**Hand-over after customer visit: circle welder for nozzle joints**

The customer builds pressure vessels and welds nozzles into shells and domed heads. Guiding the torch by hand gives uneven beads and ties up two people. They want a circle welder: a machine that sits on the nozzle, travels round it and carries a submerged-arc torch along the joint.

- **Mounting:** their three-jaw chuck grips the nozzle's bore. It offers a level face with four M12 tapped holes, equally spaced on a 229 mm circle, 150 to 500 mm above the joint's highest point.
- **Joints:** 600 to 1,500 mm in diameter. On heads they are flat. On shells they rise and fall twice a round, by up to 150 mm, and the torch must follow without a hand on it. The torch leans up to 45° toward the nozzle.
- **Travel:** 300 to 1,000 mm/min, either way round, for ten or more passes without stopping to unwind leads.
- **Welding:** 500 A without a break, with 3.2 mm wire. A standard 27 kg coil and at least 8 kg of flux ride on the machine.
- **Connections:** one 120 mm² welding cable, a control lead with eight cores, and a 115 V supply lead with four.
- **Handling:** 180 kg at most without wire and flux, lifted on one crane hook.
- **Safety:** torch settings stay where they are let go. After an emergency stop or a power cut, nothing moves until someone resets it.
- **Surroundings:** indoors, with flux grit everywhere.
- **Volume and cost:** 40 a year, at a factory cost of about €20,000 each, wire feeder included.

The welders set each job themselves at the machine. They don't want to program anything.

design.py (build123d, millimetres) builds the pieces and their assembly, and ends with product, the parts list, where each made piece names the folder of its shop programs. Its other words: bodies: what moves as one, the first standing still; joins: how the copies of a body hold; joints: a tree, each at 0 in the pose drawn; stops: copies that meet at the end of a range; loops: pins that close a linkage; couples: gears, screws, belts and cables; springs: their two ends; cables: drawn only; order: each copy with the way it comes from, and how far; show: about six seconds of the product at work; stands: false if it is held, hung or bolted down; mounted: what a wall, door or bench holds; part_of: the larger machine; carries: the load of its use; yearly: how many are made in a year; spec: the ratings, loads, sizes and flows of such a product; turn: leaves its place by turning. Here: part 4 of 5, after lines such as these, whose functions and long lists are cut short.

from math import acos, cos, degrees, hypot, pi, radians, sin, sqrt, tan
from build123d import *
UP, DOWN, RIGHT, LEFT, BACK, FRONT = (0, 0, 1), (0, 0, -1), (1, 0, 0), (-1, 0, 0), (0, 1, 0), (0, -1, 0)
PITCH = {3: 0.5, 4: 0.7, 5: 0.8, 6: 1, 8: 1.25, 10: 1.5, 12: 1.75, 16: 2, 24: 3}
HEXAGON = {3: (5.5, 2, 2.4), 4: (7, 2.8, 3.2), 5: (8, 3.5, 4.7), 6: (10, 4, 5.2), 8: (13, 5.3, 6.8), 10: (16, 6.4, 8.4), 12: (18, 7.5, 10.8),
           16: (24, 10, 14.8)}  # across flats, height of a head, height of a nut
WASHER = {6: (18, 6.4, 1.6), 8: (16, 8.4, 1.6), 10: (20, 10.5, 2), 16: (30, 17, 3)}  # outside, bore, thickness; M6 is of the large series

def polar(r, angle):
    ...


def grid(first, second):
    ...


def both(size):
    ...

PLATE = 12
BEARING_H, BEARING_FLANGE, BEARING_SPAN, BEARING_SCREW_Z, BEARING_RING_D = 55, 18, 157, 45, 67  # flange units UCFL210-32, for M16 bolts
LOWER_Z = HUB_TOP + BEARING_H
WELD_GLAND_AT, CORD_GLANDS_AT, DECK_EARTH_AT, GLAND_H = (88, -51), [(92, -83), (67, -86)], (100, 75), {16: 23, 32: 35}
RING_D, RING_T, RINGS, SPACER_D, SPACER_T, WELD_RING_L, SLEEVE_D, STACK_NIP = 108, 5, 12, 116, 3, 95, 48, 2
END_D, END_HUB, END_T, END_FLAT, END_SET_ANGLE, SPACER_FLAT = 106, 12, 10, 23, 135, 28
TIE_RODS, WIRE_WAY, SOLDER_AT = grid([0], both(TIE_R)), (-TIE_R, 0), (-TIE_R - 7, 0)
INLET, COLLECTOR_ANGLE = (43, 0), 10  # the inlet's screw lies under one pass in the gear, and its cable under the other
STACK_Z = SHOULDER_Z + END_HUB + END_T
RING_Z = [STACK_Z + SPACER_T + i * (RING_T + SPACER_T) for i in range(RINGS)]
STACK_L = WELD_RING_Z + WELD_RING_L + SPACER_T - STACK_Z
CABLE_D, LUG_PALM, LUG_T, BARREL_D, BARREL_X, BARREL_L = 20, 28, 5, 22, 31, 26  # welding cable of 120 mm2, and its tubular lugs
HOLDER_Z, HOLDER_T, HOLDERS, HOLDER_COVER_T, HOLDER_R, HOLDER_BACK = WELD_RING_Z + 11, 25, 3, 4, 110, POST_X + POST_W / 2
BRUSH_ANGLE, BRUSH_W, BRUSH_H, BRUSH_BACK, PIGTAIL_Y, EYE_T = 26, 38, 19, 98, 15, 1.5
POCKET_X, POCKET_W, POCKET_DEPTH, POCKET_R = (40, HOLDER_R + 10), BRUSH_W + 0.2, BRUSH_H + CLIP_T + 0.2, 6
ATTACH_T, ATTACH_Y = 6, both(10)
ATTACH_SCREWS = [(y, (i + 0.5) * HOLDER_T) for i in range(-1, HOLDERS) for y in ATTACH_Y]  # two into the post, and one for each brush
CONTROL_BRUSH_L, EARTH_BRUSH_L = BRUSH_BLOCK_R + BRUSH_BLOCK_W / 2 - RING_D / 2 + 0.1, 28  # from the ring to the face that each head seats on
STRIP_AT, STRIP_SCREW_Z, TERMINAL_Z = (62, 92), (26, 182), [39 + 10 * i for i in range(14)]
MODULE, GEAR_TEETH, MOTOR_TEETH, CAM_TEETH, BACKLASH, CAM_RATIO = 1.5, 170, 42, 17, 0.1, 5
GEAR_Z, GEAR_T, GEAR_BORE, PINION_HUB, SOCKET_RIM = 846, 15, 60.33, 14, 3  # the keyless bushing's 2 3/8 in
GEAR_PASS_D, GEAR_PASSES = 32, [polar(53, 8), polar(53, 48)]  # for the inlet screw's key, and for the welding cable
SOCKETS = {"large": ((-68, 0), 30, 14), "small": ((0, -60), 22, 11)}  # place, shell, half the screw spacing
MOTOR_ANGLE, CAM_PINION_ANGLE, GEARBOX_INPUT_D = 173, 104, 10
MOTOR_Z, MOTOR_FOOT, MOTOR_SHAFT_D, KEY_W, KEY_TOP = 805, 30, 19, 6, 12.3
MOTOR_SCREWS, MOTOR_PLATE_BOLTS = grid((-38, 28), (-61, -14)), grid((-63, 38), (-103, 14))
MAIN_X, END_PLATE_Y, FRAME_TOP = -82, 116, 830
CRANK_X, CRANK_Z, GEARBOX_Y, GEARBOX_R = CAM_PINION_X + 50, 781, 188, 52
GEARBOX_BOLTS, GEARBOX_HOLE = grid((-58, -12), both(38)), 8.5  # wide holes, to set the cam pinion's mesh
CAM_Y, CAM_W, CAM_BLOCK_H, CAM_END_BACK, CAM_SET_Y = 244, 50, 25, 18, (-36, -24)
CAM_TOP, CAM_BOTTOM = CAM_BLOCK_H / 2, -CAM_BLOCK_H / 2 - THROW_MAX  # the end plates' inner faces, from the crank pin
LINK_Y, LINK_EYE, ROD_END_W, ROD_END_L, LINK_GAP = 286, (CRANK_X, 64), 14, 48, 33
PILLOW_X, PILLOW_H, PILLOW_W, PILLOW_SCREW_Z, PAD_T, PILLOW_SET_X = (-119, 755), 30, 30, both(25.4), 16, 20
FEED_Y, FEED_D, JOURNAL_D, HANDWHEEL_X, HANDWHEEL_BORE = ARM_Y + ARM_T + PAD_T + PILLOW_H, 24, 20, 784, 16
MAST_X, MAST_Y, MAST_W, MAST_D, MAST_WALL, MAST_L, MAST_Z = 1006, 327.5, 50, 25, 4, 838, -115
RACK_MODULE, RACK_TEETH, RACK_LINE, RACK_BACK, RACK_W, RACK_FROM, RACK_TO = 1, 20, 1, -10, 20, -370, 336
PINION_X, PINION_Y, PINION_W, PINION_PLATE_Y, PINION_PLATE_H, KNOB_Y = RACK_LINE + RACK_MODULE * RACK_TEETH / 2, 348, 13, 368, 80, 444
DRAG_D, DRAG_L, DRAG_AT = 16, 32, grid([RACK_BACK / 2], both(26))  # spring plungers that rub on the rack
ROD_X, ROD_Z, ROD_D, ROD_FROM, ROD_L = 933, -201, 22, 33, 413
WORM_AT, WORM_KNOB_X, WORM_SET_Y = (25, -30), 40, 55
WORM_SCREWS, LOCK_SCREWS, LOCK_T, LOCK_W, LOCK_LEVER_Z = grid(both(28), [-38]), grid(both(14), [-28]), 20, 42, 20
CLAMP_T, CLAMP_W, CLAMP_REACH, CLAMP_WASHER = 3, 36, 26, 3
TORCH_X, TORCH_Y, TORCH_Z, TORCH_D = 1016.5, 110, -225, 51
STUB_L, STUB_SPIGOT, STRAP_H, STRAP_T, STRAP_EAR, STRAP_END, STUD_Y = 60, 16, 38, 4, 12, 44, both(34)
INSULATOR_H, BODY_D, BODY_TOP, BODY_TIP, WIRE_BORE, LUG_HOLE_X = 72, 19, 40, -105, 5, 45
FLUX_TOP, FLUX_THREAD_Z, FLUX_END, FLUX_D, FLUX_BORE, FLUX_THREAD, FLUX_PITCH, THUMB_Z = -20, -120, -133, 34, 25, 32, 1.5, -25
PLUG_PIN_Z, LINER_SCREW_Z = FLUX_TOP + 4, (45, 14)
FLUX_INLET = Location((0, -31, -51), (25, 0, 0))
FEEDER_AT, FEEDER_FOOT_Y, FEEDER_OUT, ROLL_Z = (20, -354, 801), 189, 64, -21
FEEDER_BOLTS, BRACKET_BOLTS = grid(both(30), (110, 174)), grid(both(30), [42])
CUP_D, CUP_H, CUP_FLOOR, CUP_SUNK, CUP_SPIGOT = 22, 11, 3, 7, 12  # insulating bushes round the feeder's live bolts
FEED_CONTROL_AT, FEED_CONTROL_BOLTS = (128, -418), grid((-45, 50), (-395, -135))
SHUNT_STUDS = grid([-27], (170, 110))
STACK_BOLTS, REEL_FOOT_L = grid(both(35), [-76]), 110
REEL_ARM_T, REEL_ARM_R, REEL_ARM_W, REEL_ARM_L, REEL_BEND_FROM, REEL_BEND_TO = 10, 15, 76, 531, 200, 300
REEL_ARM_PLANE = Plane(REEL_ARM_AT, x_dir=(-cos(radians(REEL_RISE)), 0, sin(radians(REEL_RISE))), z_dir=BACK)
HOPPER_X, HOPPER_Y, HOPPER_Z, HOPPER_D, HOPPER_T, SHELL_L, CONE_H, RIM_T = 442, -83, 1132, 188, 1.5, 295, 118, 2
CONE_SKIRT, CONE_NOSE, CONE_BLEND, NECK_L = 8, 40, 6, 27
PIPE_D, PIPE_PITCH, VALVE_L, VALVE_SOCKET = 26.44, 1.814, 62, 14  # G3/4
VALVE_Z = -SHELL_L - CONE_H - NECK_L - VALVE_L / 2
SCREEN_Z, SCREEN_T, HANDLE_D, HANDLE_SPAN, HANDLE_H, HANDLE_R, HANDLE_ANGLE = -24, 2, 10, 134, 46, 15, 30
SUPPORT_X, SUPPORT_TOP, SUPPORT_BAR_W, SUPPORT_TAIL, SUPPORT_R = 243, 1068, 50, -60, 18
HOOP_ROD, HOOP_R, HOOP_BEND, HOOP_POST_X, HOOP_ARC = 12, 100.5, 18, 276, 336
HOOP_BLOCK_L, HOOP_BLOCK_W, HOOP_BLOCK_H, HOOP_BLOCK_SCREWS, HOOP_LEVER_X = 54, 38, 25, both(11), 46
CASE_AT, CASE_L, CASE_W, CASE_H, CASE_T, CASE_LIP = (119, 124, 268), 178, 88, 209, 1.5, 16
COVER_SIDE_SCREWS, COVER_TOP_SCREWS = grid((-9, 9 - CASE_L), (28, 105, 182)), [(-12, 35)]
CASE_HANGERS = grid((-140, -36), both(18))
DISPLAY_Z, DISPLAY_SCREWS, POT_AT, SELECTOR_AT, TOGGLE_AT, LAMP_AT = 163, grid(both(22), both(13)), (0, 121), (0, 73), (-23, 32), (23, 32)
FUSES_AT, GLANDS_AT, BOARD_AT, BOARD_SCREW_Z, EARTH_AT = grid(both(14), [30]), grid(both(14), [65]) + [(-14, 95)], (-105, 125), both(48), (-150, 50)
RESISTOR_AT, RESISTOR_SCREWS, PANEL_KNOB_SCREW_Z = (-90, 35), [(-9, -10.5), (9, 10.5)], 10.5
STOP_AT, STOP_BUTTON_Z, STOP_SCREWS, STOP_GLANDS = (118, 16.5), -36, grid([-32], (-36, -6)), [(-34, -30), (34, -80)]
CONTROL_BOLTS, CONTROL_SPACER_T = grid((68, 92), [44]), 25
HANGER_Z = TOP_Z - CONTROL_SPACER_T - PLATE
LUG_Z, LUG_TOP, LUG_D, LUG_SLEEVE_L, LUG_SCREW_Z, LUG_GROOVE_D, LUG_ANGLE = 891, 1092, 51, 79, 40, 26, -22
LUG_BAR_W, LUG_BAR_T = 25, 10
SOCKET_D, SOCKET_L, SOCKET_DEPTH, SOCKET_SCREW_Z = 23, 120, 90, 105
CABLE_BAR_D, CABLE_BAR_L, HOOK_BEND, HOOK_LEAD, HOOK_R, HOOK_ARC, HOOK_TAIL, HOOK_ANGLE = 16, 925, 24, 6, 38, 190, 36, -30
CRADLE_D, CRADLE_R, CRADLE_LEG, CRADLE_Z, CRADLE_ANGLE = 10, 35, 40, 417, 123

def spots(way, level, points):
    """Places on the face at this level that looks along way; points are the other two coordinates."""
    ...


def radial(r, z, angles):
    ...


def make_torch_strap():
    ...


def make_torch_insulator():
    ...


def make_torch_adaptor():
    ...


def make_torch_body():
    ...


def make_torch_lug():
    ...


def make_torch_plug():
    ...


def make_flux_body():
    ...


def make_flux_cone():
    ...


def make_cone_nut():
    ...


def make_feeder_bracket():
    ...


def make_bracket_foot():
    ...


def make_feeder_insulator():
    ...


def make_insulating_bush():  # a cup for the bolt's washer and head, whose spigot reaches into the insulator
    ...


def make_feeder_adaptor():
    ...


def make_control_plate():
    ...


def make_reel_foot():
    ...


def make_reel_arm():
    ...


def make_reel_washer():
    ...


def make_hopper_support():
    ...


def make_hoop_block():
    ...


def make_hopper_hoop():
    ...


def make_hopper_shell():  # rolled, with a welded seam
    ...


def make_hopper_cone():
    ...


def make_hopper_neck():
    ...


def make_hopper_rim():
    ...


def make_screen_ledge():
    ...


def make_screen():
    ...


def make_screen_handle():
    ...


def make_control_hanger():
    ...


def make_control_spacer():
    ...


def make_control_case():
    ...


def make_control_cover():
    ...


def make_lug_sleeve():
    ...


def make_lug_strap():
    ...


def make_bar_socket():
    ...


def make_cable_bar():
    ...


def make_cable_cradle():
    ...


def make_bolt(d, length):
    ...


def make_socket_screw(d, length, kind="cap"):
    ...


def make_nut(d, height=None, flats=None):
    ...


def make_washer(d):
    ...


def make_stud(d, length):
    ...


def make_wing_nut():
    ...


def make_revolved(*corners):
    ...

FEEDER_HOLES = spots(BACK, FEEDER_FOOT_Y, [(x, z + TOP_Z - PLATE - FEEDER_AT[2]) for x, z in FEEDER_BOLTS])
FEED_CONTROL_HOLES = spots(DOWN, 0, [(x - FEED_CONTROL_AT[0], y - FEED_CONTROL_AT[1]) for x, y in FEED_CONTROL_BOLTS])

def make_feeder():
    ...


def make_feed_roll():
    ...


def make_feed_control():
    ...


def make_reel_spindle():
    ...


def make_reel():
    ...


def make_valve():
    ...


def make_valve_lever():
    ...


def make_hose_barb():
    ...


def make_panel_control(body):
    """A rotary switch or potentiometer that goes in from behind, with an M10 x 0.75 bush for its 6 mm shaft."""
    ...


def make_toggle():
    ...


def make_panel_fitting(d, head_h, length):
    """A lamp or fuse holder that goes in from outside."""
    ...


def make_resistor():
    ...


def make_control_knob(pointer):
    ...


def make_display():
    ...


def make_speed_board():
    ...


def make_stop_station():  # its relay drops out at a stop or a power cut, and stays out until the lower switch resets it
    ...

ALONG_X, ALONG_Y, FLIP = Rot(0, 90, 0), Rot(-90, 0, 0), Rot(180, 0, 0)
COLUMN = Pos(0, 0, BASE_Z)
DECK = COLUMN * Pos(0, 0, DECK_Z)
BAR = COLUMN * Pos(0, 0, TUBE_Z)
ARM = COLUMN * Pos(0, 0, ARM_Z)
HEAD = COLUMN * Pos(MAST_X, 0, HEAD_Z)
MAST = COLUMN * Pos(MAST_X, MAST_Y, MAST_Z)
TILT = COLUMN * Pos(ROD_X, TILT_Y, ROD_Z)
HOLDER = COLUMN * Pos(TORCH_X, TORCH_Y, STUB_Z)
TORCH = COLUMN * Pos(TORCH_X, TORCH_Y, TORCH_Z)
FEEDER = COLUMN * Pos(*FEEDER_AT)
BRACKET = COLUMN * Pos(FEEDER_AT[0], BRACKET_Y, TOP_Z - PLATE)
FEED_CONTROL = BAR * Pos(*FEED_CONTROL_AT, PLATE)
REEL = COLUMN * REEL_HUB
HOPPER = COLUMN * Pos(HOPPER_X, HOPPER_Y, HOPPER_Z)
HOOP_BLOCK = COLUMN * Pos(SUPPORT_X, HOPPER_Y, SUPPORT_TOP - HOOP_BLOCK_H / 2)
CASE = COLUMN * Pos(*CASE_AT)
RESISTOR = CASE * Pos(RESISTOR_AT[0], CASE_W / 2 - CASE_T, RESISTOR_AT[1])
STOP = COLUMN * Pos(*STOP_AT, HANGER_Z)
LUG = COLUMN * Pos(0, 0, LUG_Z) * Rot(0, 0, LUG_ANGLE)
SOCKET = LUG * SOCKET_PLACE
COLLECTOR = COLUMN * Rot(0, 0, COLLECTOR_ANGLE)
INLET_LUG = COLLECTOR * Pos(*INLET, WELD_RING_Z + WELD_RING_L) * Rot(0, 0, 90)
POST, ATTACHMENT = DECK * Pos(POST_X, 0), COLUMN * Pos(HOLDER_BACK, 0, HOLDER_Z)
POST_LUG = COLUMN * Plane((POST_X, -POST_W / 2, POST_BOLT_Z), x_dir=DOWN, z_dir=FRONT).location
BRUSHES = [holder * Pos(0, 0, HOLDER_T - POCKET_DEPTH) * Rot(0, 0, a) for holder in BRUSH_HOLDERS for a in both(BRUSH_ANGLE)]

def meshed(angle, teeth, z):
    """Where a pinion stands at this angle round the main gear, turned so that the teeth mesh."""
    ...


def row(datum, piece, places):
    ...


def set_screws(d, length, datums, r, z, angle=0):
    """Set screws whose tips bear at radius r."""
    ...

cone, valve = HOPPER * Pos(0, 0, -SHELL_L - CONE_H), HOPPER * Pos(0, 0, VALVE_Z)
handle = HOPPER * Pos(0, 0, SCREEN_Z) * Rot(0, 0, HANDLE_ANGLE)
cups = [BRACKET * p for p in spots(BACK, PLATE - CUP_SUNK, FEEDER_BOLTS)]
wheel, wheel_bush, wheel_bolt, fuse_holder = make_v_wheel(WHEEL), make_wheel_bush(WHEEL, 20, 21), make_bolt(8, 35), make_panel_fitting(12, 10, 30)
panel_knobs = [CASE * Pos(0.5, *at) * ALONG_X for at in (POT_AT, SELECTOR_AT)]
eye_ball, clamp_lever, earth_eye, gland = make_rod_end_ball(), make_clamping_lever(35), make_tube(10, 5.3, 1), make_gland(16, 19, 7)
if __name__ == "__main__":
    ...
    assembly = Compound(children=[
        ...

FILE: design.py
        *row(HOLDER, make_stud(6, 65), spots(RIGHT, 28, grid(STUD_Y, [0]))),  # Strap stud
        HOLDER * make_torch_strap(),  # Torch strap-1
        *row(HOLDER, make_wing_nut(), [Pos(STRAP_EAR + STRAP_T, y) * ALONG_X for y in STUD_Y]),  # Wing nut
        TORCH * make_torch_insulator(),  # Torch insulator-1
        TORCH * Pos(0, 0, INSULATOR_H) * make_torch_adaptor(),  # Torch adaptor-1
        *set_screws(5, 6, [TORCH], 6.5, INSULATOR_H + LINER_SCREW_Z[1], 135),  # Torch liner screw
        TORCH * make_torch_body(),  # Torch body-1
        TORCH * make_torch_lug(),  # Torch lug-1
        TORCH * Pos(0, 0, BODY_TIP) * make_revolved((3.4, 12), (10, 12), (10, 0), (14, 0), (14, -26), (8, -44), (3.4, -44)),  # Contact tip-1

        TORCH * Pos(0, 0, FLUX_TOP) * make_torch_plug(),  # Torch plug-1
        *row(TORCH, make_stud(3.06, 10), radial(BODY_D / 2 + 6, PLUG_PIN_Z, [90])),  # Plug pin
        TORCH * make_flux_body(),  # Flux body-1
        *row(TORCH, make_revolved((0, -10), (5, -10), (5, 0), (14, 0), (14, 4), (0, 4)), radial(FLUX_BORE / 2 + 9.95, THUMB_Z, [180])),  # Thumbscrew
        TORCH * Pos(0, 0, FLUX_END) * make_flux_cone(),  # Flux cone-1
        TORCH * Pos(0, 0, FLUX_END) * Rot(0, 0, 15) * make_cone_nut(),  # Cone nut-1

        BRACKET * make_feeder_bracket(),  # Feeder bracket-1
        BRACKET * make_bracket_foot(),  # Bracket foot-1
        *row(BRACKET, make_bolt(8, 25), spots(DOWN, 0, BRACKET_BOLTS)),  # Bracket bolt
        BRACKET * make_feeder_insulator(),  # Feeder insulator-1
        *row(Pos(), make_insulating_bush(), cups),  # Insulating bush
        *row(Pos(0, CUP_FLOOR), make_washer(8), cups),  # Feeder washer
        *row(Pos(0, CUP_FLOOR + WASHER[8][2]), make_socket_screw(8, 25, "button"), cups),  # Feeder bolt
        FEEDER * make_feeder(),  # Wire feeder-1
        *row(FEEDER, make_feed_roll(), spots(FRONT, 28, [(0, ROLL_Z)])),  # Feed roll
        FEEDER * Pos(FEEDER_OUT, 0) * ALONG_X * make_feeder_adaptor(),  # Feeder adaptor-1
        *set_screws(6, 12, [FEEDER * Pos(FEEDER_OUT, 0) * ALONG_X], 6.5, LINER_SCREW_Z[0], 90),  # Feeder liner screw
        BAR * make_control_plate(),  # Control plate-1
        FEED_CONTROL * make_feed_control(),  # Feed control-1
        *row(BAR, make_bolt(8, 25), spots(DOWN, 0, FEED_CONTROL_BOLTS)),  # Feed control bolt
        BAR * Pos(0, 0, 2 * PLATE) * make_reel_foot(),  # Reel foot-1
        COLUMN * REEL_ARM_PLANE.location * make_reel_arm(),  # Reel arm-1
        *row(BAR, make_socket_screw(10, 60), spots(UP, 3 * PLATE, STACK_BOLTS)),  # Stack screw
        *row(COLUMN, make_nut(10), spots(DOWN, LOWER_Z, STACK_BOLTS)),  # Stack nut
        REEL * make_reel_spindle(),  # Reel spindle-1
        REEL * make_reel(),  # Reel-1
        REEL * Pos(0, 0, -REEL_ARM_T) * FLIP * make_reel_washer(),  # Reel washer-1
        REEL * Pos(0, 0, -REEL_ARM_T - 6) * FLIP * make_nut(16),  # Reel nut-1

        BAR * Pos(0, HOPPER_Y, PLATE) * make_hopper_support(),  # Hopper support-1
        HOOP_BLOCK * make_hoop_block(),  # Hoop block-1
        *row(HOOP_BLOCK, make_socket_screw(6, 25), spots(LEFT, -PLATE, grid(HOOP_BLOCK_SCREWS, [0]))),  # Hoop block screw
        HOOP_BLOCK * Plane((HOOP_LEVER_X, -HOOP_BLOCK_W / 2, 0), x_dir=(-1, 0, 2), z_dir=FRONT).location * clamp_lever,  # Hoop lever-1
        HOOP_BLOCK * Pos(HOOP_POST_X - SUPPORT_X, 0, -HOOP_BLOCK_H / 2) * make_hopper_hoop(),  # Hopper hoop-1
        HOPPER * Pos(0, 0, -SHELL_L) * make_hopper_shell(),  # Hopper shell-1
        HOPPER * make_hopper_rim(),  # Hopper rim-1
        HOPPER * Pos(0, 0, SCREEN_Z - RIM_T) * make_screen_ledge(),  # Screen ledge-1
        cone * make_hopper_cone(),  # Hopper cone-1
        cone * make_hopper_neck(),  # Hopper neck-1
        HOPPER * Pos(0, 0, SCREEN_Z) * make_screen(),  # Screen-1
        handle * Pos(-HANDLE_SPAN / 2, 0, SCREEN_T) * make_screen_handle(),  # Screen handle-1
        *row(handle, make_bolt(5, 10), spots(DOWN, 0, grid(both(HANDLE_SPAN / 2), [0]))),  # Handle bolt
        valve * make_valve(),  # Flux valve-1
        valve * make_valve_lever(),  # Valve lever-1
        valve * Pos(0, 0, -VALVE_L / 2) * make_hose_barb(),  # Hose barb-1

        COLUMN * Pos(0, 0, HANGER_Z) * make_control_hanger(),  # Control hanger-1
        COLUMN * Pos(0, 0, HANGER_Z + PLATE) * make_control_spacer(),  # Control spacer-1
        *row(DECK, make_bolt(8, 45), spots(UP, 0, CONTROL_BOLTS)),  # Hanger bolt
        CASE * make_control_cover(),  # Control cover-1
        *row(CASE, make_socket_screw(6, 12, "button"), spots(DOWN, CASE_H - CASE_T, CASE_HANGERS)),  # Hanger screw
        CASE * make_control_case(),  # Control case-1
        *row(CASE, make_revolved((0, -9.5), (3.5, -6.7), (3.5, 0), (6.6, 0), (6.6, 1.7), (4.5, 2.9), (0, 2.9)),
             spots(FRONT, -CASE_W / 2 - CASE_T, COVER_SIDE_SCREWS) + spots(UP, CASE_H, COVER_TOP_SCREWS) + spots(DOWN, 0, COVER_TOP_SCREWS)),  # Cover screw
        CASE * Pos(BOARD_AT[0], CASE_W / 2 - CASE_T, BOARD_AT[1]) * make_speed_board(),  # Speed board-1
        *row(CASE, make_socket_screw(4, 6, "button"), spots(BACK, CASE_W / 2, [(BOARD_AT[0], BOARD_AT[1] + z) for z in BOARD_SCREW_Z])),  # Board screw
        *row(CASE, make_socket_screw(4, 10, "button"), spots(BACK, CASE_W / 2, [EARTH_AT])),  # Earth screw
        *row(CASE, make_nut(4), spots(FRONT, CASE_W / 2 - CASE_T, [EARTH_AT])),  # Earth nut
        CASE * Pos(0, 0, DISPLAY_Z) * make_display(),  # Display-1
        *row(CASE * Pos(0, 0, DISPLAY_Z), make_socket_screw(3, 10), spots(RIGHT, 4, DISPLAY_SCREWS)),  # Display screw
        *row(CASE * Pos(0, 0, DISPLAY_Z), make_nut(3), spots(LEFT, -CASE_T, DISPLAY_SCREWS)),  # Display nut
        RESISTOR * make_resistor(),  # Brake resistor-1
        *row(RESISTOR, make_socket_screw(3, 8, "button"), spots(BACK, CASE_T, RESISTOR_SCREWS)),  # Resistor screw
        *row(RESISTOR, make_nut(3), spots(FRONT, -2, RESISTOR_SCREWS)),  # Resistor nut
        CASE * Pos(0, *POT_AT) * ALONG_X * make_panel_control(22),  # Potentiometer-1
        CASE * Pos(17, *POT_AT) * ALONG_X * make_stud(6, 18),  # Potentiometer shaft-1
        CASE * Pos(0, *SELECTOR_AT) * ALONG_X * make_panel_control(32),  # Direction switch-1
        CASE * Pos(17, *SELECTOR_AT) * ALONG_X * make_stud(6, 18),  # Direction switch shaft-1
        CASE * Pos(0, *TOGGLE_AT) * ALONG_X * make_toggle(),  # Power switch-1
        CASE * Pos(0, *LAMP_AT) * ALONG_X * make_panel_fitting(10, 8, 24),  # Pilot lamp-1
        CASE * spots(LEFT, -CASE_L, FUSES_AT)[0] * fuse_holder,  # Supply fuse-1
        CASE * spots(LEFT, -CASE_L, FUSES_AT)[1] * fuse_holder,  # Motor fuse-1
        *row(CASE, gland, spots(LEFT, -CASE_L, GLANDS_AT)),  # Cable gland
        *row(CASE, make_nut(10, 5), spots(RIGHT, 0, [POT_AT, SELECTOR_AT]) + spots(LEFT, -CASE_T, [LAMP_AT])),  # Panel nut
        *row(CASE, make_nut(12, 3, 15), spots(RIGHT, 0, [TOGGLE_AT]) + spots(RIGHT, CASE_T - CASE_L, FUSES_AT)),  # Bush nut
        *row(CASE, make_nut(16, 5, 22), spots(RIGHT, CASE_T - CASE_L, GLANDS_AT)),  # Gland nut
        panel_knobs[0] * make_control_knob(False),  # Speed knob-1
        panel_knobs[1] * make_control_knob(True),  # Direction knob-1
        *set_screws(3, 8, panel_knobs[:1], 3, PANEL_KNOB_SCREW_Z, 90),  # Speed knob set screw
        *set_screws(3, 8, panel_knobs[1:], 3, PANEL_KNOB_SCREW_Z, 90),  # Direction knob set screw
        STOP * make_stop_station(),  # Stop station-1
        STOP * Pos(0, 0, STOP_BUTTON_Z) * ALONG_X * make_revolved((0, 5), (24, 5), (24, 22), (40, 30), (40, 40), (30, 43), (0, 43)),  # Stop button-1
        *row(STOP, make_socket_screw(6, 25), spots(UP, PLATE, STOP_SCREWS)),  # Station screw

        LUG * make_lug_sleeve(),  # Lug sleeve-1

        LUG * make_lug_strap(),  # Lug strap-1
        *set_screws(10, 45, [LUG, LUG * Rot(0, 0, 180)], LUG_GROOVE_D / 2, LUG_SCREW_Z, 90),  # Lug screw
        *row(LUG, make_nut(10), radial(LUG_D / 2 + LUG_BAR_T, LUG_SCREW_Z, both(90)[::-1])),  # Lug nut
        SOCKET * make_bar_socket(),  # Bar socket-1
        *row(SOCKET, make_nut(6), radial(SOCKET_D / 2, SOCKET_SCREW_Z, [180])),  # Socket nut
        *row(SOCKET, make_bolt(6, 10), radial(CABLE_BAR_D / 2 + 10, SOCKET_SCREW_Z, [180])),  # Socket bolt
        SOCKET * Pos(0, 0, SOCKET_L - SOCKET_DEPTH) * make_cable_bar(),  # Cable bar-1
        SOCKET * Plane((*polar(CRADLE_R + (CRADLE_D + CABLE_BAR_D) / 2, CRADLE_ANGLE), SOCKET_L - SOCKET_DEPTH + CRADLE_Z), x_dir=BACK, z_dir=RIGHT).location
        * Pos(-CRADLE_R, 0, -CRADLE_LEG) * make_cable_cradle(),  # Cable cradle-1
    ])


# The parts list, body by body: name, copies, and what it is
# Screws and nuts that aren't settings go in with thread locker, and the gas plugs and fitting with sealant

STEEL, STRONG, TOUGH, SHEET, FREE, C45 = "mild steel S235", "structural steel S355", "alloy steel 42CrMo4", "steel DC01", "free-cutting steel 11SMnPb30", "steel C45"
ALU, ALU_SHEET, BRASS, LAMINATE = "aluminium 6061-T6", "aluminium 5052-H32", "brass C360", "phenolic laminate"
BLUE, GREY, BLACK, ZINC, BARE, BROWN = "#1f5fa8 paint", "light grey paint", "black plastic", "zinc steel", "aluminium", "#7a4a22 plastic"


def point(datum, x=0, y=0, z=0):
    return tuple((datum * Pos(x, y, z)).position)


def made(material, finish, *names, copies=1, **more):
    return [(n, copies, {"folder": n.lower().replace(" ", "_"), "material": material, "finish": finish, **more}) for n in names]


def bought(name, what, copies=1, finish=None, material="steel", **more):
    return [(name, copies, {"bought": what, **({"finish": finish, "material": material} if finish else {}), **more})]


def thread(male, d, z0, z1, pitch=None, axis=UP):
    return {"male": male, "d": d, "pitch": pitch or PITCH[d], "from": Vector(axis) * z0, "to": Vector(axis) * z1}


def taps(d, depth, places):
    return [{"male": False, "d": d, "pitch": PITCH[d], "from": point(p), "to": point(p, z=-depth)} for p in places]


FLANGE_UNIT, PILLOW_UNIT = "two-bolt flange bearing unit UCFL210-32, 2 in bore", "tapped-base pillow block, 20 mm bore"
GEARMOTOR, GEARBOX_UNIT, WORM_UNIT = "right-angle worm gearmotor 90 V DC 62 W, 2.9 rpm, 40 N m", "worm gearbox 5:1, 50 mm centres", "worm gear unit 30:1, self-locking, hollow shaft 22"
LIFT_SPRING, MAST_SPRING = "constant-force spring 294 N x 400, two plies on one spool", "constant-force spring 105 N x 800 on its spool"
V_WHEEL, SMALL_WHEEL, ROD_END = "V guide wheel 46 with eccentric bushing", "V guide wheel 31 with eccentric bushing", "rod end M10, male, right-hand, bore 10, 14 kN"
FEEDER_UNIT, CONTROL_UNIT, REEL_UNIT = "submerged-arc wire feeder, wire 1.6 to 4 mm", "wire feed control 600 A 50 V", "coil reel for 27 kg of wire, with insulated spindle and brake"
POT_UNIT, SELECTOR_UNIT = "ten-turn potentiometer 5k", "rotary switch, forward, brake, reverse, 250 V 6 A"
PANEL_KNOB_TAP = taps(3, 10, radial(13, PANEL_KNOB_SCREW_Z, [90]))
EARTH_EYE, GLAND = "crimp eye 1.5 mm2, M5", "cable gland M16 x 1.5 for 7 mm cord"
LOCK_WASHER, SMALL_BRUSH = "spring lock washer M10, DIN 127 B, 10.2 x 18.1 x 2.2", "sprung copper-graphite brush cartridge M5, 3 A"
VALVE_UNIT, STOP_UNIT, LEVER = "ball valve G3/4, female, lever, DN 20", "emergency stop station, two normally closed contacts, with 120 V no-volt release relay and reset switch", "adjustable clamping lever M6x35"
PANEL_BUSH, LEVER_STUD, KNOB_TAP = [thread(True, 10, -CASE_T, 7, 0.75)], [thread(True, 6, 0, -35)], taps(5, 9, radial(14, 7, [0]))

PARTS = {
    "base": made(STEEL, BLUE, "Base plate", "Base hub", "Lug sleeve", "Lug strap", "Bar socket", "Cable cradle") + made(STRONG, BLUE, "Cable bar")
    + made(C45, "bright steel", "Shaft") + made("aluminium 7075-T6", BARE, "Main gear") + made(ALU, BARE, "Collector end", copies=2)
    + made(BRASS, "brass", "Welding ring", threads=taps(10, 22, spots(UP, WELD_RING_L, [INLET])))
    + made(BRASS, "brass", "Control ring", copies=RINGS) + made(LAMINATE, BROWN, "Collector sleeve", "Notched spacer", "Wire sleeve")
    + made(LAMINATE, BROWN, "Ring spacer", copies=RINGS + 1) + made(LAMINATE, BROWN, "Tie sleeve", copies=2)
    + bought("Chuck washer", "ISO7089 M12", 4) + bought("Chuck bolt", "ISO4017 M12x45", 4, hosted=True) + bought("Shaft plug", "ISO4026 M12x12")
    + bought("Gas fitting", "gas nipple M12", 1, "brass", "brass", threads=[thread(True, 12, 0, -10)]) + bought("O-ring", "ORING 46x3", 2)
    + bought("Cross bolt", "ISO4017 M12x90") + bought("Cross nut", "ISO4032 M12") + bought("Hub set screw", "ISO4026 M10x16")
    + bought("Flange bearing ring", FLANGE_UNIT, 2, "bright steel", threads=taps(8, 8, radial(BEARING_RING_D / 2, BEARING_SCREW_Z, [90]))) + bought("Bearing set screw", "ISO4026 M8x8", 2)
    + bought("Collector set screw", "ISO4026 M6x8", 2) + bought("Tie rod", "ROD M10x245", 2) + bought("Tie nut", "ISO4032 M10", 4)
    + bought("Tie washer", "ISO7089 M10", 4) + bought("Tie lock washer", LOCK_WASHER, 2, ZINC)
    + bought("Inlet lug", "right-angle cable lug 120 mm2, M10", 1, "copper", "copper") + bought("Inlet washer", LOCK_WASHER, 1, ZINC) + bought("Inlet screw", "ISO4762 M10x25")
    + bought("Gear earth eye", EARTH_EYE, 1, "copper", "copper") + bought("Gear earth screw", "ISO4762 M5x8")
    + bought("Keyless bushing", "keyless clamping bushing, 1 1/2 in bore, 2 3/8 in outside", 1, "bright steel")
    + bought("Feeder socket", "circular flange socket, 9 poles, 250 V 13 A", 1, "#5c6048 paint", "aluminium")
    + bought("Supply socket", "circular flange socket, 4 poles, 250 V 13 A", 1, "#5c6048 paint", "aluminium")
    + bought("Socket screw", "ISO4762 M3x10", 8) + bought("Lug screw", "ISO4026 M10x45", 2) + bought("Lug nut", "ISO4032 M10", 2)
    + bought("Socket nut", "hexagon weld nut M6", 1, BLUE, threads=[thread(False, 6, 0, HEXAGON[6][2])]) + bought("Socket bolt", "ISO4017 M6x10"),
    "housing": made(ALU, BARE, "Housing tube", "Lower plate", "Top plate", "Strip support", "Main plate", "End plate", "Motor plate", "Slide bar",
                    "Control plate", "Control hanger", "Control spacer", "Hoop block", "Reel washer")
    + made(ALU, BARE, "Bar support", copies=2) + made(ALU, BARE, "Guard angle", copies=3)
    + made("acetal (POM)", "white plastic", "Housing bush", copies=2) + made(BRASS, "brass", "Brush post", "Holder cover", "Attachment bar")
    + made(BRASS, "brass", "Feeder adaptor", threads=[thread(True, 16, -20, -3), *taps(6, 14, radial(20.5, LINER_SCREW_Z[0], [90]))]) + bought("Feeder liner screw", "ISO4026 M6x12")
    + made(BRASS, "brass", "Brush holder", copies=HOLDERS) + bought("Brush spring", "constant-force brush spring clip, 16 N", 2 * HOLDERS, "stainless steel", "stainless spring steel 301", flexible=True)
    + made(LAMINATE, BROWN, "Post insulator", "Brush block", "Feeder insulator") + made(LAMINATE, BROWN, "Insulating bush", copies=4)
    + made(ALU_SHEET, BLUE, "Lower guard") + made("ABS V0", "#1f5fa8 plastic", "Upper guard") + made(C45, "bright steel", "Lift way", copies=2)
    + made(STEEL, ZINC, "Lift stop", copies=4) + made(FREE, ZINC, "Lift spring axle", folder="spring_axle")
    + made(STEEL, BLUE, "Feeder bracket", "Bracket foot", "Reel foot", "Reel arm") + made(STRONG, BLUE, "Hopper support", "Hopper hoop")
    + made(SHEET, GREY, "Hopper shell", "Hopper rim", "Screen ledge", "Hopper cone", "Control case", "Control cover")
    + made(STEEL, GREY, "Hopper neck", threads=[thread(True, PIPE_D, 1 - NECK_L - VALVE_SOCKET, -18, PIPE_PITCH)])
    + made(SHEET, ZINC, "Screen") + made(STEEL, ZINC, "Screen handle")
    + bought("Flange bearing", FLANGE_UNIT, 2, "dark grey paint", "cast iron") + bought("Gas plug", "ISO4017 M10x10") + bought("Tube screw", "ISO10642 M6x25", 8)
    + bought("Bearing bolt", "ISO4017 M16x55", 4) + bought("Bearing washer", "ISO7089 M16", 6) + bought("Bearing nut", "ISO4032 M16", 4)
    + bought("Post washer", "ISO7089 M10") + bought("Post bolt", "ISO4762 M10x35") + bought("Insulator bolt", "ISO4017 M8x30", 2)
    + bought("Cable lug", "cable lug 120 mm2, M10", 1, "copper", "copper") + bought("Cable washer", LOCK_WASHER, 1, ZINC)
    + bought("Welding gland", "cable gland M32 x 1.5 for 20 mm cable", 1, BLACK, "PA6", threads=[thread(True, 32, 0, -8, 1.5)])
    + bought("Deck gland", GLAND, 2, BLACK, "PA6", threads=[thread(True, 16, 0, -8, 1.5)])
    + bought("Deck earth eye", EARTH_EYE, 1, "copper", "copper") + bought("Deck earth screw", "ISO4762 M5x10")
    + bought("Pigtail eye", "crimp eye 16 mm2, M6", 2 * HOLDERS, "copper", "copper") + bought("Pigtail screw", "ISO4762 M6x16", 2 * HOLDERS) + bought("Attachment screw", "ISO4762 M6x16", 2)
    + bought("Cable bolt", "ISO4017 M10x25") + bought("Brush", "copper-graphite brush 38 x 19 with pigtail, 100 A", 2 * HOLDERS, "#3a302c plastic", "graphite")
    + bought("Holder bolt", "ISO4017 M12x100") + bought("Brush block bolt", "ISO4017 M8x30")
    + bought("Control brush", SMALL_BRUSH, RINGS, "brass", "brass", threads=[thread(True, 5, 8, CONTROL_BRUSH_L)])
    + bought("Earth brush", SMALL_BRUSH + ", short", 1, "brass", "brass", threads=[thread(True, 5, 8, EARTH_BRUSH_L)])
    + bought("Strip bolt", "ISO4017 M6x25") + bought("Terminal strip", "barrier terminal strip, 14 ways, 300 V 15 A", 1, BLACK, "bakelite")
    + bought("Strip screw", "ISO4762 M4x16", 2) + bought("End plate bolt", "ISO4017 M6x25", 2) + bought("Frame bolt", "ISO4017 M6x25", 5)
    + bought("Gearmotor", GEARMOTOR, 1, "dark grey paint", grams=5500, threads=taps(6, 16, spots(RIGHT, MOTOR_FOOT, MOTOR_SCREWS)))
    + bought("Motor screw", "ISO4762 M6x25", 4) + bought("Motor plate bolt", "ISO4017 M10x70", 4) + bought("Motor plate nut", "ISO4032 M10", 8)
    + bought("Gearbox", GEARBOX_UNIT, 1, "dark grey paint", "aluminium", grams=3000, threads=taps(6, 14, spots(LEFT, MAIN_X + PLATE - CRANK_X, GEARBOX_BOLTS)))
    + bought("Gearbox bolt", "ISO4017 M6x25", 4) + bought("Gearbox washer", "large or penny washer ISO7093 M6, 18 x 1.6, zinc steel", 4, ZINC)
    + bought("Guard rivet", "RIVET 3x5.6", 4) + bought("Angle screw", "ISO4762 M5x12", 3) + bought("Guard washer", "ISO7089 M5", 3) + bought("Guard screw", "ISO4762 M5x8", 3)
    + bought("Support bolt", "ISO4017 M8x22", 4) + bought("Bar bolt", "ISO4017 M6x30", 4) + bought("Lift way screw", "ISO4762 M6x16", 10)
    + bought("Lift stop screw", "ISO4762 M5x16", 4) + bought("Lift spring drum", LIFT_SPRING, 1, "stainless steel", grams=600)
    + bought("Lift axle bolt", "ISO4017 M6x25") + bought("Lift spring", LIFT_SPRING, 1, "stainless steel", "stainless spring steel 301")
    + bought("Bracket bolt", "ISO4017 M8x25", 2) + bought("Feeder washer", "ISO7089 M8", 4) + bought("Feeder bolt", "ISO7380 M8x25", 4)
    + bought("Wire feeder", FEEDER_UNIT, 1, "#a3261e paint", "aluminium", grams=11000, threads=taps(8, 10, FEEDER_HOLES) + taps(16, 22, spots(RIGHT, FEEDER_OUT, [(0, 0)])))
    + bought("Feed control", CONTROL_UNIT, 1, "#a3261e paint", grams=12000, threads=taps(8, 15, FEED_CONTROL_HOLES))
    + bought("Feed control bolt", "ISO4017 M8x25", 4) + bought("Stack screw", "ISO4762 M10x60", 2) + bought("Stack nut", "ISO4032 M10", 2)
    + bought("Reel spindle", REEL_UNIT, 1, ZINC, threads=[thread(True, 16, -34, -8)]) + bought("Reel nut", "ISO4032 M16")
    + bought("Hoop block screw", "ISO4762 M6x25", 2) + bought("Hoop lever", LEVER, 1, BLACK, "zinc", threads=LEVER_STUD) + bought("Handle bolt", "ISO4017 M5x10", 2)
    + bought("Flux valve", VALVE_UNIT, 1, "nickel", "brass", threads=[thread(False, PIPE_D, s * VALVE_L / 2, s * (VALVE_L / 2 - VALVE_SOCKET), PIPE_PITCH) for s in (-1, 1)])
    + bought("Hose barb", "hose barb G3/4 x 19", 1, "brass", "brass", threads=[thread(True, PIPE_D, 0, 12, PIPE_PITCH)])
    + bought("Hanger bolt", "ISO4017 M8x45", 2) + bought("Hanger screw", "ISO7380 M6x12", 4) + bought("Cover screw", "TAPPING 3.5x9.5", 8)
    + bought("Speed board", "isolated DC speed controller 115 V in, 0 to 90 V out, current limit 0.9 A, with run input", 1, "green plastic", "FR4", grams=400, threads=taps(4, 6, spots(BACK, 0, grid([0], BOARD_SCREW_Z))))
    + bought("Board screw", "ISO7380 M4x6", 2) + bought("Earth screw", "ISO7380 M4x10") + bought("Earth nut", "ISO4032 M4")
    + bought("Display", "panel voltmeter, 4 digits", 1, BLACK, "ABS") + bought("Display screw", "ISO4762 M3x10", 4) + bought("Display nut", "ISO4032 M3", 4)
    + bought("Brake resistor", "wirewound resistor 50 ohm 25 W, aluminium housed", 1, BARE, "aluminium") + bought("Resistor screw", "ISO7380 M3x8", 2) + bought("Resistor nut", "ISO4032 M3", 2)
    + bought("Potentiometer", POT_UNIT, 1, "nickel", grams=30, threads=PANEL_BUSH) + bought("Direction switch", SELECTOR_UNIT, 1, "nickel", grams=50, threads=PANEL_BUSH)
    + bought("Power switch", "toggle switch M12, two poles, 250 V 10 A", 1, "nickel", grams=30, threads=[thread(True, 12, -CASE_T, 10, 1)])
    + bought("Pilot lamp", "neon pilot lamp 115 V", 1, "#e08a1e plastic", "PC", threads=[thread(True, 10, 0, -12, 0.75)]) + bought("Panel nut", "ISO4035 M10x0.75", 3)
    + bought("Supply fuse", "panel fuse holder with fuse 250 V 2 A", 1, BLACK, "bakelite", threads=[thread(True, 12, 0, -12, 1)])
    + bought("Motor fuse", "panel fuse holder with fuse 250 V 3 A", 1, BLACK, "bakelite", threads=[thread(True, 12, 0, -12, 1)])
    + bought("Bush nut", "thin nut M12 x 1 for a panel bush", 3, "nickel", "brass", threads=[thread(False, 12, 0, 3, 1)])
    + bought("Cable gland", GLAND, 3, BLACK, "PA6", threads=[thread(True, 16, 0, -8, 1.5)])
    + bought("Gland nut", "gland locknut M16 x 1.5", 3, BLACK, "PA6", threads=[thread(False, 16, 0, 5, 1.5)])
    + bought("Stop station", STOP_UNIT, 1, "yellow plastic", "PC", grams=450, threads=taps(6, 16, spots(UP, 0, STOP_SCREWS))) + bought("Station screw", "ISO4762 M6x25", 2),
    "speed knob": bought("Potentiometer shaft", POT_UNIT, 1, "nickel") + bought("Speed knob", "fluted knob 27, bore 6", 1, BLACK, "ABS", threads=PANEL_KNOB_TAP)
    + bought("Speed knob set screw", "ISO4026 M3x8"),
    "direction knob": bought("Direction switch shaft", SELECTOR_UNIT, 1, "nickel") + bought("Direction knob", "pointer knob, bore 6", 1, BLACK, "ABS", threads=PANEL_KNOB_TAP)
    + bought("Direction knob set screw", "ISO4026 M3x8"),
    "stop button": bought("Stop button", STOP_UNIT, 1, "red plastic", "PC"),
    "motor shaft": made(TOUGH, "blackened steel", "Motor pinion") + bought("Gearmotor shaft", GEARMOTOR, 1, "bright steel") + bought("Motor set screw", "ISO4026 M6x12"),
    "cam pinion": made(TOUGH, "blackened steel", "Cam pinion") + bought("Gearbox input", GEARBOX_UNIT, 1, "bright steel") + bought("Cam pinion set screw", "ISO4026 M5x6"),
    "crank": made(BRASS, "brass", "Cam block", threads=[thread(False, 10, *both(CAM_BLOCK_H / 2))])
    + bought("Gearbox output", GEARBOX_UNIT, 1, "bright steel") + bought("Cam block set screw", "cup-point set screw M8x16, ISO 4029", 2, "blackened steel", threads=[thread(True, 8, 0, -16)]),
    "cam frame": made(ALU, BARE, "Cam base", "Crank spacer") + made(ALU, BARE, "Cam end", copies=2) + made("hardened shaft steel", "bright steel", "Cam rod", copies=2)
    + bought("Cam rod set screw", "ISO4026 M4x6", 4) + bought("Cam base screw", "ISO10642 M5x20", 4) + bought("Upper ball", ROD_END, 1, "chrome") + bought("Crank pin", "ISO4017 M10x30"),
    "cam screw": made(FREE, "blackened steel", "Cam screw", threads=[thread(True, 10, CAM_BOTTOM + 0.1, CAM_TOP - 0.1)])
    + bought("Cam knob", "fluted knob 46, bore 8", 1, BLACK, "bakelite", threads=taps(5, 8, radial(12, 9, [0]))) + bought("Cam knob set screw", "ISO4026 M5x8"),
    "link": made(FREE, ZINC, "Link") + bought("Rod end", ROD_END, 2, ZINC, threads=[thread(True, 10, -ROD_END_L, -19)]) + bought("Link nut", "ISO4035 M10", 2),
    "carriage": made(ALU, BARE, "Carriage", "Link spacer") + made(ALU, BARE, "Nut post", copies=2)
    + made("phosphor bronze", "bronze", "Lead nut", threads=[thread(False, FEED_D, -12.5, 12.5, axis=RIGHT)])
    + bought("V-wheel", V_WHEEL, 8, "bright steel") + bought("Wheel bush", V_WHEEL, 8, ZINC) + bought("Wheel bolt", "ISO4017 M8x35", 8)
    + bought("Lower ball", ROD_END, 1, "chrome") + bought("Link bolt", "ISO4017 M10x70") + bought("Lead nut screw", "ISO4762 M8x120", 2)
    + bought("Lift spring end", LIFT_SPRING, 1, "stainless steel") + bought("Lift spring screw", "ISO4762 M5x12", 2),
    "arm": made(ALU, BARE, "Arm", "Spring bar", "Mast carriage", "Pinion post", "Pinion plate", "Pinion guard") + made(ALU, BARE, "Pillow pad", copies=2)
    + made(C45, "bright steel", "Arm way", copies=2) + made(FREE, ZINC, "Mast spring axle", folder="spring_axle")
    + bought("Arm way bolt", "ISO4017 M6x16", 10) + bought("Arm stop", "ISO4762 M8x12", 4)
    + bought("Pillow block", PILLOW_UNIT, 2, "dark grey paint", "cast iron", threads=taps(8, 16, spots(FRONT, -PILLOW_H, grid(PILLOW_SCREW_Z, [0]))))
    + bought("Pillow screw", "ISO10642 M8x55", 4) + bought("Carriage bolt", "ISO4017 M6x55", 3) + bought("Mast wheel", SMALL_WHEEL, 4, "bright steel")
    + bought("Mast wheel bush", SMALL_WHEEL, 4, ZINC) + bought("Mast wheel bolt", "ISO4017 M6x45", 4) + bought("Mast spring drum", MAST_SPRING, 1, "stainless steel", grams=500)
    + bought("Mast spring", MAST_SPRING, 1, "stainless steel", "stainless spring steel 301") + bought("Mast axle bolt", "ISO4017 M6x35") + bought("Pinion plate screw", "ISO4762 M6x80", 2)
    + bought("Pinion bush", "flanged bronze bush 12 x 16 x 13", 1, "bronze", "sintered bronze") + bought("Pinion guard screw", "ISO7380 M4x10", 2)
    + bought("Drag plunger", "spring plunger M16 x 32, acetal pin, 45 to 98 N", 2, "blackened steel", grams=36, threads=[thread(True, DRAG_D, 1, DRAG_L + 1)]),
    "lead screw": made(FREE, "bright steel", "Lead screw", threads=[thread(True, FEED_D, PILLOW_X[0] + 16, PILLOW_X[1] - 16)])
    + bought("Pillow ring", PILLOW_UNIT, 2, "bright steel", threads=taps(6, 6, radial(16, PILLOW_SET_X, [90]))) + bought("Pillow set screw", "ISO4026 M6x6", 2)
    + bought("Handwheel", "lobed hand knob 70, bore 16", 1, BLACK, "bakelite", threads=taps(6, 8, radial(16, 13, [0]))) + bought("Handwheel set screw", "ISO4026 M6x8"),
    "rack pinion": made(C45, "blackened steel", "Rack pinion", threads=[thread(True, 12, PINION_PLATE_Y + PLATE - 1 - PINION_Y, PINION_PLATE_Y + PLATE + 33 - PINION_Y)])
    + bought("Lock knob", "star knob 52, M12 through", 1, BLACK, "bakelite", threads=[thread(False, 12, 0, 30)])
    + bought("Height knob", "star knob 66, bore 10", 1, BLACK, "bakelite", threads=KNOB_TAP) + bought("Height knob set screw", "ISO4026 M5x8"),
    "mast": made(ALU, BARE, "Mast", "Mast block", "Tape anchor", "Lock block") + made(C45, "bright steel", "Mast way", copies=2)
    + made(C45, "blackened steel", "Rack") + made(STEEL, ZINC, "Tilt bracket")
    + bought("Mast way screw", "ISO7380 M4x8", 12) + bought("Rack screw", "ISO4762 M4x12", 7) + bought("Mast stop", "ISO4762 M6x10") + bought("Mast stop nut", "square channel nut M6, 16 x 16 x 6", 1, ZINC, threads=[thread(False, 6, 0, 6)]) + bought("Block screw", "ISO4762 M6x20", 2)
    + bought("Anchor screw", "ISO10642 M5x20", 2) + bought("Mast spring end", MAST_SPRING, 1, "stainless steel") + bought("Mast spring screw", "ISO4762 M5x8", 2)
    + bought("Tilt bolt", "ISO4017 M6x20", 2) + bought("Worm screw", "ISO4762 M5x20", 2)
    + bought("Worm unit", WORM_UNIT, 1, "dark grey paint", "aluminium", threads=taps(5, 14, spots(FRONT, 0, WORM_SCREWS + LOCK_SCREWS)))
    + bought("Lock block screw", "ISO4762 M5x40", 2) + bought("Lock lever", LEVER, 1, BLACK, "zinc", threads=LEVER_STUD),
    "worm": bought("Worm shaft", WORM_UNIT, 1, "bright steel") + bought("Tilt knob", "star knob 62, bore 10", 1, BLACK, "bakelite", threads=KNOB_TAP) + bought("Tilt knob set screw", "ISO4026 M5x8"),
    "rod": made(FREE, ZINC, "Torch rod") + bought("Worm hub", WORM_UNIT, 1, "bright steel", threads=taps(6, 7, radial(18, WORM_SET_Y, [0]))) + bought("Rod set screw", "ISO4026 M6x8"),
    "rod clamp": made(TOUGH, "blackened steel", "Rod clamp") + bought("Clamp washer", "fibre friction washer 8.4 x 28 x 3", 1, BROWN, "vulcanised fibre")
    + bought("Clamp bolt", "ISO4017 M8x75") + bought("Clamp knob", "star knob 46, M8 bush", 1, BLACK, "bakelite", threads=[thread(False, 8, 0, 23)]),
    "stub clamp": made(TOUGH, "blackened steel", "Stub clamp", folder="rod_clamp"),

    "torch": made(FREE, ZINC, "Holder stub") + made(STRONG, ZINC, "Torch strap")
    + made(STEEL, ZINC, "Torch holder", threads=taps(6, PLATE, spots(RIGHT, PLATE, grid(STUD_Y, [0]))))
    + made(LAMINATE, BROWN, "Torch insulator", "Torch plug") + made("copper", "copper", "Torch lug", "Flux cone")
    + made("copper", "copper", "Torch body", threads=[thread(False, 12, BODY_TOP, BODY_TOP - 19), thread(False, 10, BODY_TIP, BODY_TIP + 15)])
    + made(BRASS, "brass", "Torch adaptor", threads=[thread(True, 12, -47, -27), *taps(5, 6, radial(12.5, LINER_SCREW_Z[1], [135]))]) + bought("Torch liner screw", "ISO4026 M5x6")
    + bought("Plug pin", "slotted spring pin 3 x 10", 1, "blackened steel")
    + made("brass CC754S", "brass", "Flux body", threads=[thread(True, FLUX_THREAD, FLUX_END, FLUX_THREAD_Z - 3, FLUX_PITCH)])
    + made(BRASS, "brass", "Cone nut", threads=[thread(False, FLUX_THREAD, 11, 0, FLUX_PITCH)])
    + bought("Strap stud", "ROD M6x65", 2) + bought("Wing nut", "DIN315 M6", 2) + bought("Contact tip", "contact tip M10 for 3.2 mm wire", 1, "copper", "copper", threads=[thread(True, 10, 0, 12)])
    + bought("Thumbscrew", "knurled thumbscrew M5x10", 1, "brass", "brass", threads=[thread(True, 5, 0, -10)]),
    "valve lever": bought("Valve lever", VALVE_UNIT, 1, "red plastic"),
    "reel": bought("Reel", REEL_UNIT, 1, "dark grey paint", grams=7000),
    "feed roll": bought("Feed roll", FEEDER_UNIT, 1, "bright steel"),
}
COPIES = {name: [f"{name}-{i + 1}" for i in range(n)] for body in PARTS.values() for name, n, _ in body}


def direction(datum, way):
    return tuple(Vector(point(datum, *way)) - datum.position)


def put(way, *steps, travel=60):
    """One step for each entry: a copy, all copies of a piece, a slice of them as name:first:last, or several joined by +."""
    def copies(word):
        name, *span = word.split(":")
        return COPIES[name][int(span[0]) - 1:int(span[1])] if span else COPIES.get(name, [name])
    return [{"put": [c for word in step.split(" + ") for c in copies(word)], **({"from": way, "travel": travel} if way else {})} for step in steps]


def group(name, first, *steps):
    return [{"group": name, "steps": put(None, first) + sum(steps, [])}]


def outward(name, angles, datum=COLUMN, **more):
    return [step for copy, a in zip(COPIES[name], angles) for step in put(direction(datum, (*polar(1, a), 0)), copy, **more)]


def hinge(name, on, moves, datum, axis, **more):
    return {"name": name, "type": "hinge", "on": on, "moves": moves, "at": point(datum), "axis": axis, **more}


def slide(name, on, moves, datum, axis, span, **more):
    return {"name": name, "type": "slide", "on": on, "moves": moves, "at": point(datum), "axis": axis, "range": span, **more}


def cable(d, finish, *through):
    return {"d": d, "finish": finish, "through": [[body, point(datum, *at), way] for body, datum, at, way in through]}


MOTOR_TURN, CAM_PINION_TURN = meshed(MOTOR_ANGLE, MOTOR_TEETH, GEAR_Z), meshed(CAM_PINION_ANGLE, CAM_TEETH, GEAR_Z)
REEL_AXIS, BAR_AXIS = direction(REEL, UP), direction(SOCKET, UP)
RACK_RATIO = radians(RACK_MODULE * RACK_TEETH / 2)
CLAMP_OFF, CLAMP_IN = TORCH_Y - CLAMP_REACH + CLAMP_W / 2 - ROD_FROM, MAST_Y - MAST_D / 2 - TORCH_Y - STRAP_END + 2  # off the rod's end; holder against the mast
STUB_IN, SWIVEL_RANGE = TORCH_X - TORCH_D / 2 - PLATE - ROD_X - CLAMP_REACH - CLAMP_W / 2, [-98, 56]  # between the holder on the rod's clamp, and the torch on the rod
STUB_TURN = [-248, 91]  # either way, until the torch meets the mast's block

GLANDS = [(-CASE_L - GLAND_H[16], y, z) for y, z in GLANDS_AT]
BACKS, BOARD_Y, INSIDE = -CASE_T - 26, CASE_W / 2 - CASE_T - 32, 8 - CASE_L  # where the terminals are in the rotation control
CORES = [[(INSIDE, y + 2 * s, z) for s in (-1, 1)] for y, z in GLANDS_AT]  # of the supply cord, the motor's, and the travel cord
FUSE_SIDES, FUSE_ENDS = [(INSIDE + 13, y, z + 6) for y, z in FUSES_AT], [(30 - CASE_L, y, z) for y, z in FUSES_AT]
SWITCH_IN, SELECTOR_OUT = [(BACKS, TOGGLE_AT[0] + 6 * s, TOGGLE_AT[1] - 6) for s in (-1, 1)], [(BACKS, 8 * s, SELECTOR_AT[1] - 8) for s in (-1, 1)]
LEADS = [(CORES[0][0], RIGHT, FUSE_SIDES[0], DOWN), (FUSE_ENDS[0], RIGHT, SWITCH_IN[0], RIGHT), (CORES[0][1], RIGHT, SWITCH_IN[1], RIGHT),  # live through its fuse, and neutral
         (SELECTOR_OUT[0], LEFT, CORES[1][0], LEFT), (SELECTOR_OUT[1], LEFT, FUSE_ENDS[1], LEFT), (FUSE_SIDES[1], UP, CORES[1][1], LEFT)]  # to the motor, one through its fuse
LEADS += [lead for s in (-1, 1) for lead in (
    ((BACKS, TOGGLE_AT[0] + 6 * s, TOGGLE_AT[1] + 6), LEFT, (-24, LAMP_AT[0] + 3 * s, LAMP_AT[1]), RIGHT),  # power switch to lamp
    ((BACKS, TOGGLE_AT[0] + 6 * s, TOGGLE_AT[1] + 6), LEFT, (BOARD_AT[0] - 30 + 5 * s, BOARD_Y, BOARD_AT[1] - 33), BACK),  # and to the board
    ((BOARD_AT[0] + 5 * s, BOARD_Y, BOARD_AT[1] - 33), FRONT, (BACKS, 8 * s, SELECTOR_AT[1] + 8), RIGHT),  # board to direction switch
    ((BACKS, 11 * s, SELECTOR_AT[1]), LEFT, (RESISTOR_AT[0] + 11 * s, CASE_W / 2 - CASE_T - 15, RESISTOR_AT[1]), BACK),  # direction switch to brake resistor
    ((BOARD_AT[0] + 5 * s, BOARD_Y, BOARD_AT[1] + 33), FRONT, (-24, 6 * s, DISPLAY_Z), RIGHT))]  # board to display
LEADS += [((BOARD_AT[0] + 30, BOARD_Y, POT_AT[1] + k), FRONT, (BACKS, k, POT_AT[1]), RIGHT) for k in (-6, 0, 6)]  # board to potentiometer
LEADS += [(core, RIGHT, (BOARD_AT[0] - 35, BOARD_Y, BOARD_AT[1] - z), BACK) for core, z in zip(CORES[2], (10, 18))]  # the feed control's travel contact to the board's run input

# Ways 2 to 9 of the terminal strip come from the feeder's socket, 10 to 13 from the supply's; 13 is earth. The emergency stop
# breaks the rotation's live (10), and the feeder's (2), which comes back to way 0; its relay's coil returns by the neutral (11).
STRIP, STRIP_X = DECK * Pos(*STRIP_AT), PLATE / 2 + 11
CORD_WAYS, CORD_ENDS = [(0, 2, 10, 11, 13), (0, 3, 4, 5, 6, 7, 8, 9, 13)], [(114, 52, 45), (104, 62, 57)]  # to the stop, and to the feed control
WAY_COLOURS = ["red plastic"] * 13 + ["green plastic"]
SHUNT = [(x, 318, z) for x, z in SHUNT_STUDS]
CABLES = [
    cable(13, "black rubber", ("housing", FEEDER, (FEEDER_OUT + 28, 0, 0), RIGHT), ("housing", COLUMN, (458, -329, 734), (9, 2, -4)),
          ("housing", COLUMN, (920, -300, 630), (4, 3, -3)),  # the slack of a 72 in liner, which pays out as mast and cam go down
          ("torch", COLUMN, (944, 81, 203), (4, 1, -9)), ("torch", TORCH, (0, 0, 190), DOWN), ("torch", TORCH, (0, 0, INSULATOR_H + 7), DOWN)),  # wire liner
    cable(24.6, "clear", ("housing", HOPPER, (0, 0, VALVE_Z - 62), DOWN), ("housing", HOPPER, (0, 0, VALVE_Z - 210), DOWN),
          ("torch", TORCH * FLUX_INLET, (0, 0, 130), direction(FLUX_INLET, DOWN)),
          ("torch", TORCH * FLUX_INLET, (0, 0, -19), direction(FLUX_INLET, DOWN))),  # flux hose; it is 25.4 outside, and squeezed into the torch
    cable(CABLE_D, "black rubber", ("base", COLUMN, (*GEAR_PASSES[1], GEAR_Z + GEAR_T), DOWN), ("base", INLET_LUG, (BARREL_X, 0, BARREL_L), DOWN)),  # the end of the power source's cable
    *[cable(5, "copper", *[("housing", brush, (x, -s * PIGTAIL_Y, POCKET_DEPTH / 2), direction(brush, RIGHT)) for x in (BRUSH_BACK, HOLDER_R + 6)],
            ("housing", ATTACHMENT, (ATTACH_T + 3, y + 6 * s, z), (0, -s, 0))) for brush, (y, z), s in zip(BRUSHES, ATTACH_SCREWS[2:], both(1) * HOLDERS)],  # pigtails
    cable(CABLE_D, "black rubber", ("housing", POST_LUG, (BARREL_X - 4 + BARREL_L, 0, BARREL_D / 2), DOWN), ("housing", DECK, (*WELD_GLAND_AT, 0), DOWN),
          ("housing", DECK, (*WELD_GLAND_AT, -100), DOWN), ("housing", FEED_CONTROL, SHUNT[0], FRONT)),  # welding cable, 120 mm2: brush post to shunt
    cable(CABLE_D, "black rubber", ("housing", FEED_CONTROL, SHUNT[1], BACK), ("housing", COLUMN, (110, 60, 240), BACK), ("housing", COLUMN, (165, 190, 235), (1, 2, 0)),
          ("carriage", ARM, (200, 345, -85), RIGHT), ("arm", HEAD, (-200, 365, -90), RIGHT), ("arm", HEAD, (-85, 400, -170), DOWN), ("mast", MAST, (-85, 70, 60), DOWN),
          ("mast", TILT, (-55, -20, -20), (0, -2, -1)), ("rod", TILT, (-30, -170, -35), FRONT), ("torch", TORCH, (15, 45, -55), (1, -1, 0)),
          ("torch", TORCH, (LUG_HOLE_X, 0, -PLATE / 2), UP)),  # shunt to torch; its slack loops, its ties and the bolt in the torch's lug are left off
    *[cable(1.5, WAY_COLOURS[i + 2], ("base", COLUMN, (*SOCKETS["large" if i < 8 else "small"][0], GEAR_Z), DOWN), ("base", COLUMN, (-48, -15, GEAR_Z - 14), DOWN),
            *[("base", COLLECTOR * Pos(*WIRE_WAY), (*polar(3.5, 30 * i), level), DOWN) for level in (STACK_Z + STACK_L + END_T + END_HUB / 2, z + RING_T + 1)],
            ("base", COLLECTOR, (*SOLDER_AT, z + RING_T / 2), LEFT)) for i, z in enumerate(RING_Z)],  # sockets to rings: PTFE wire, soldered
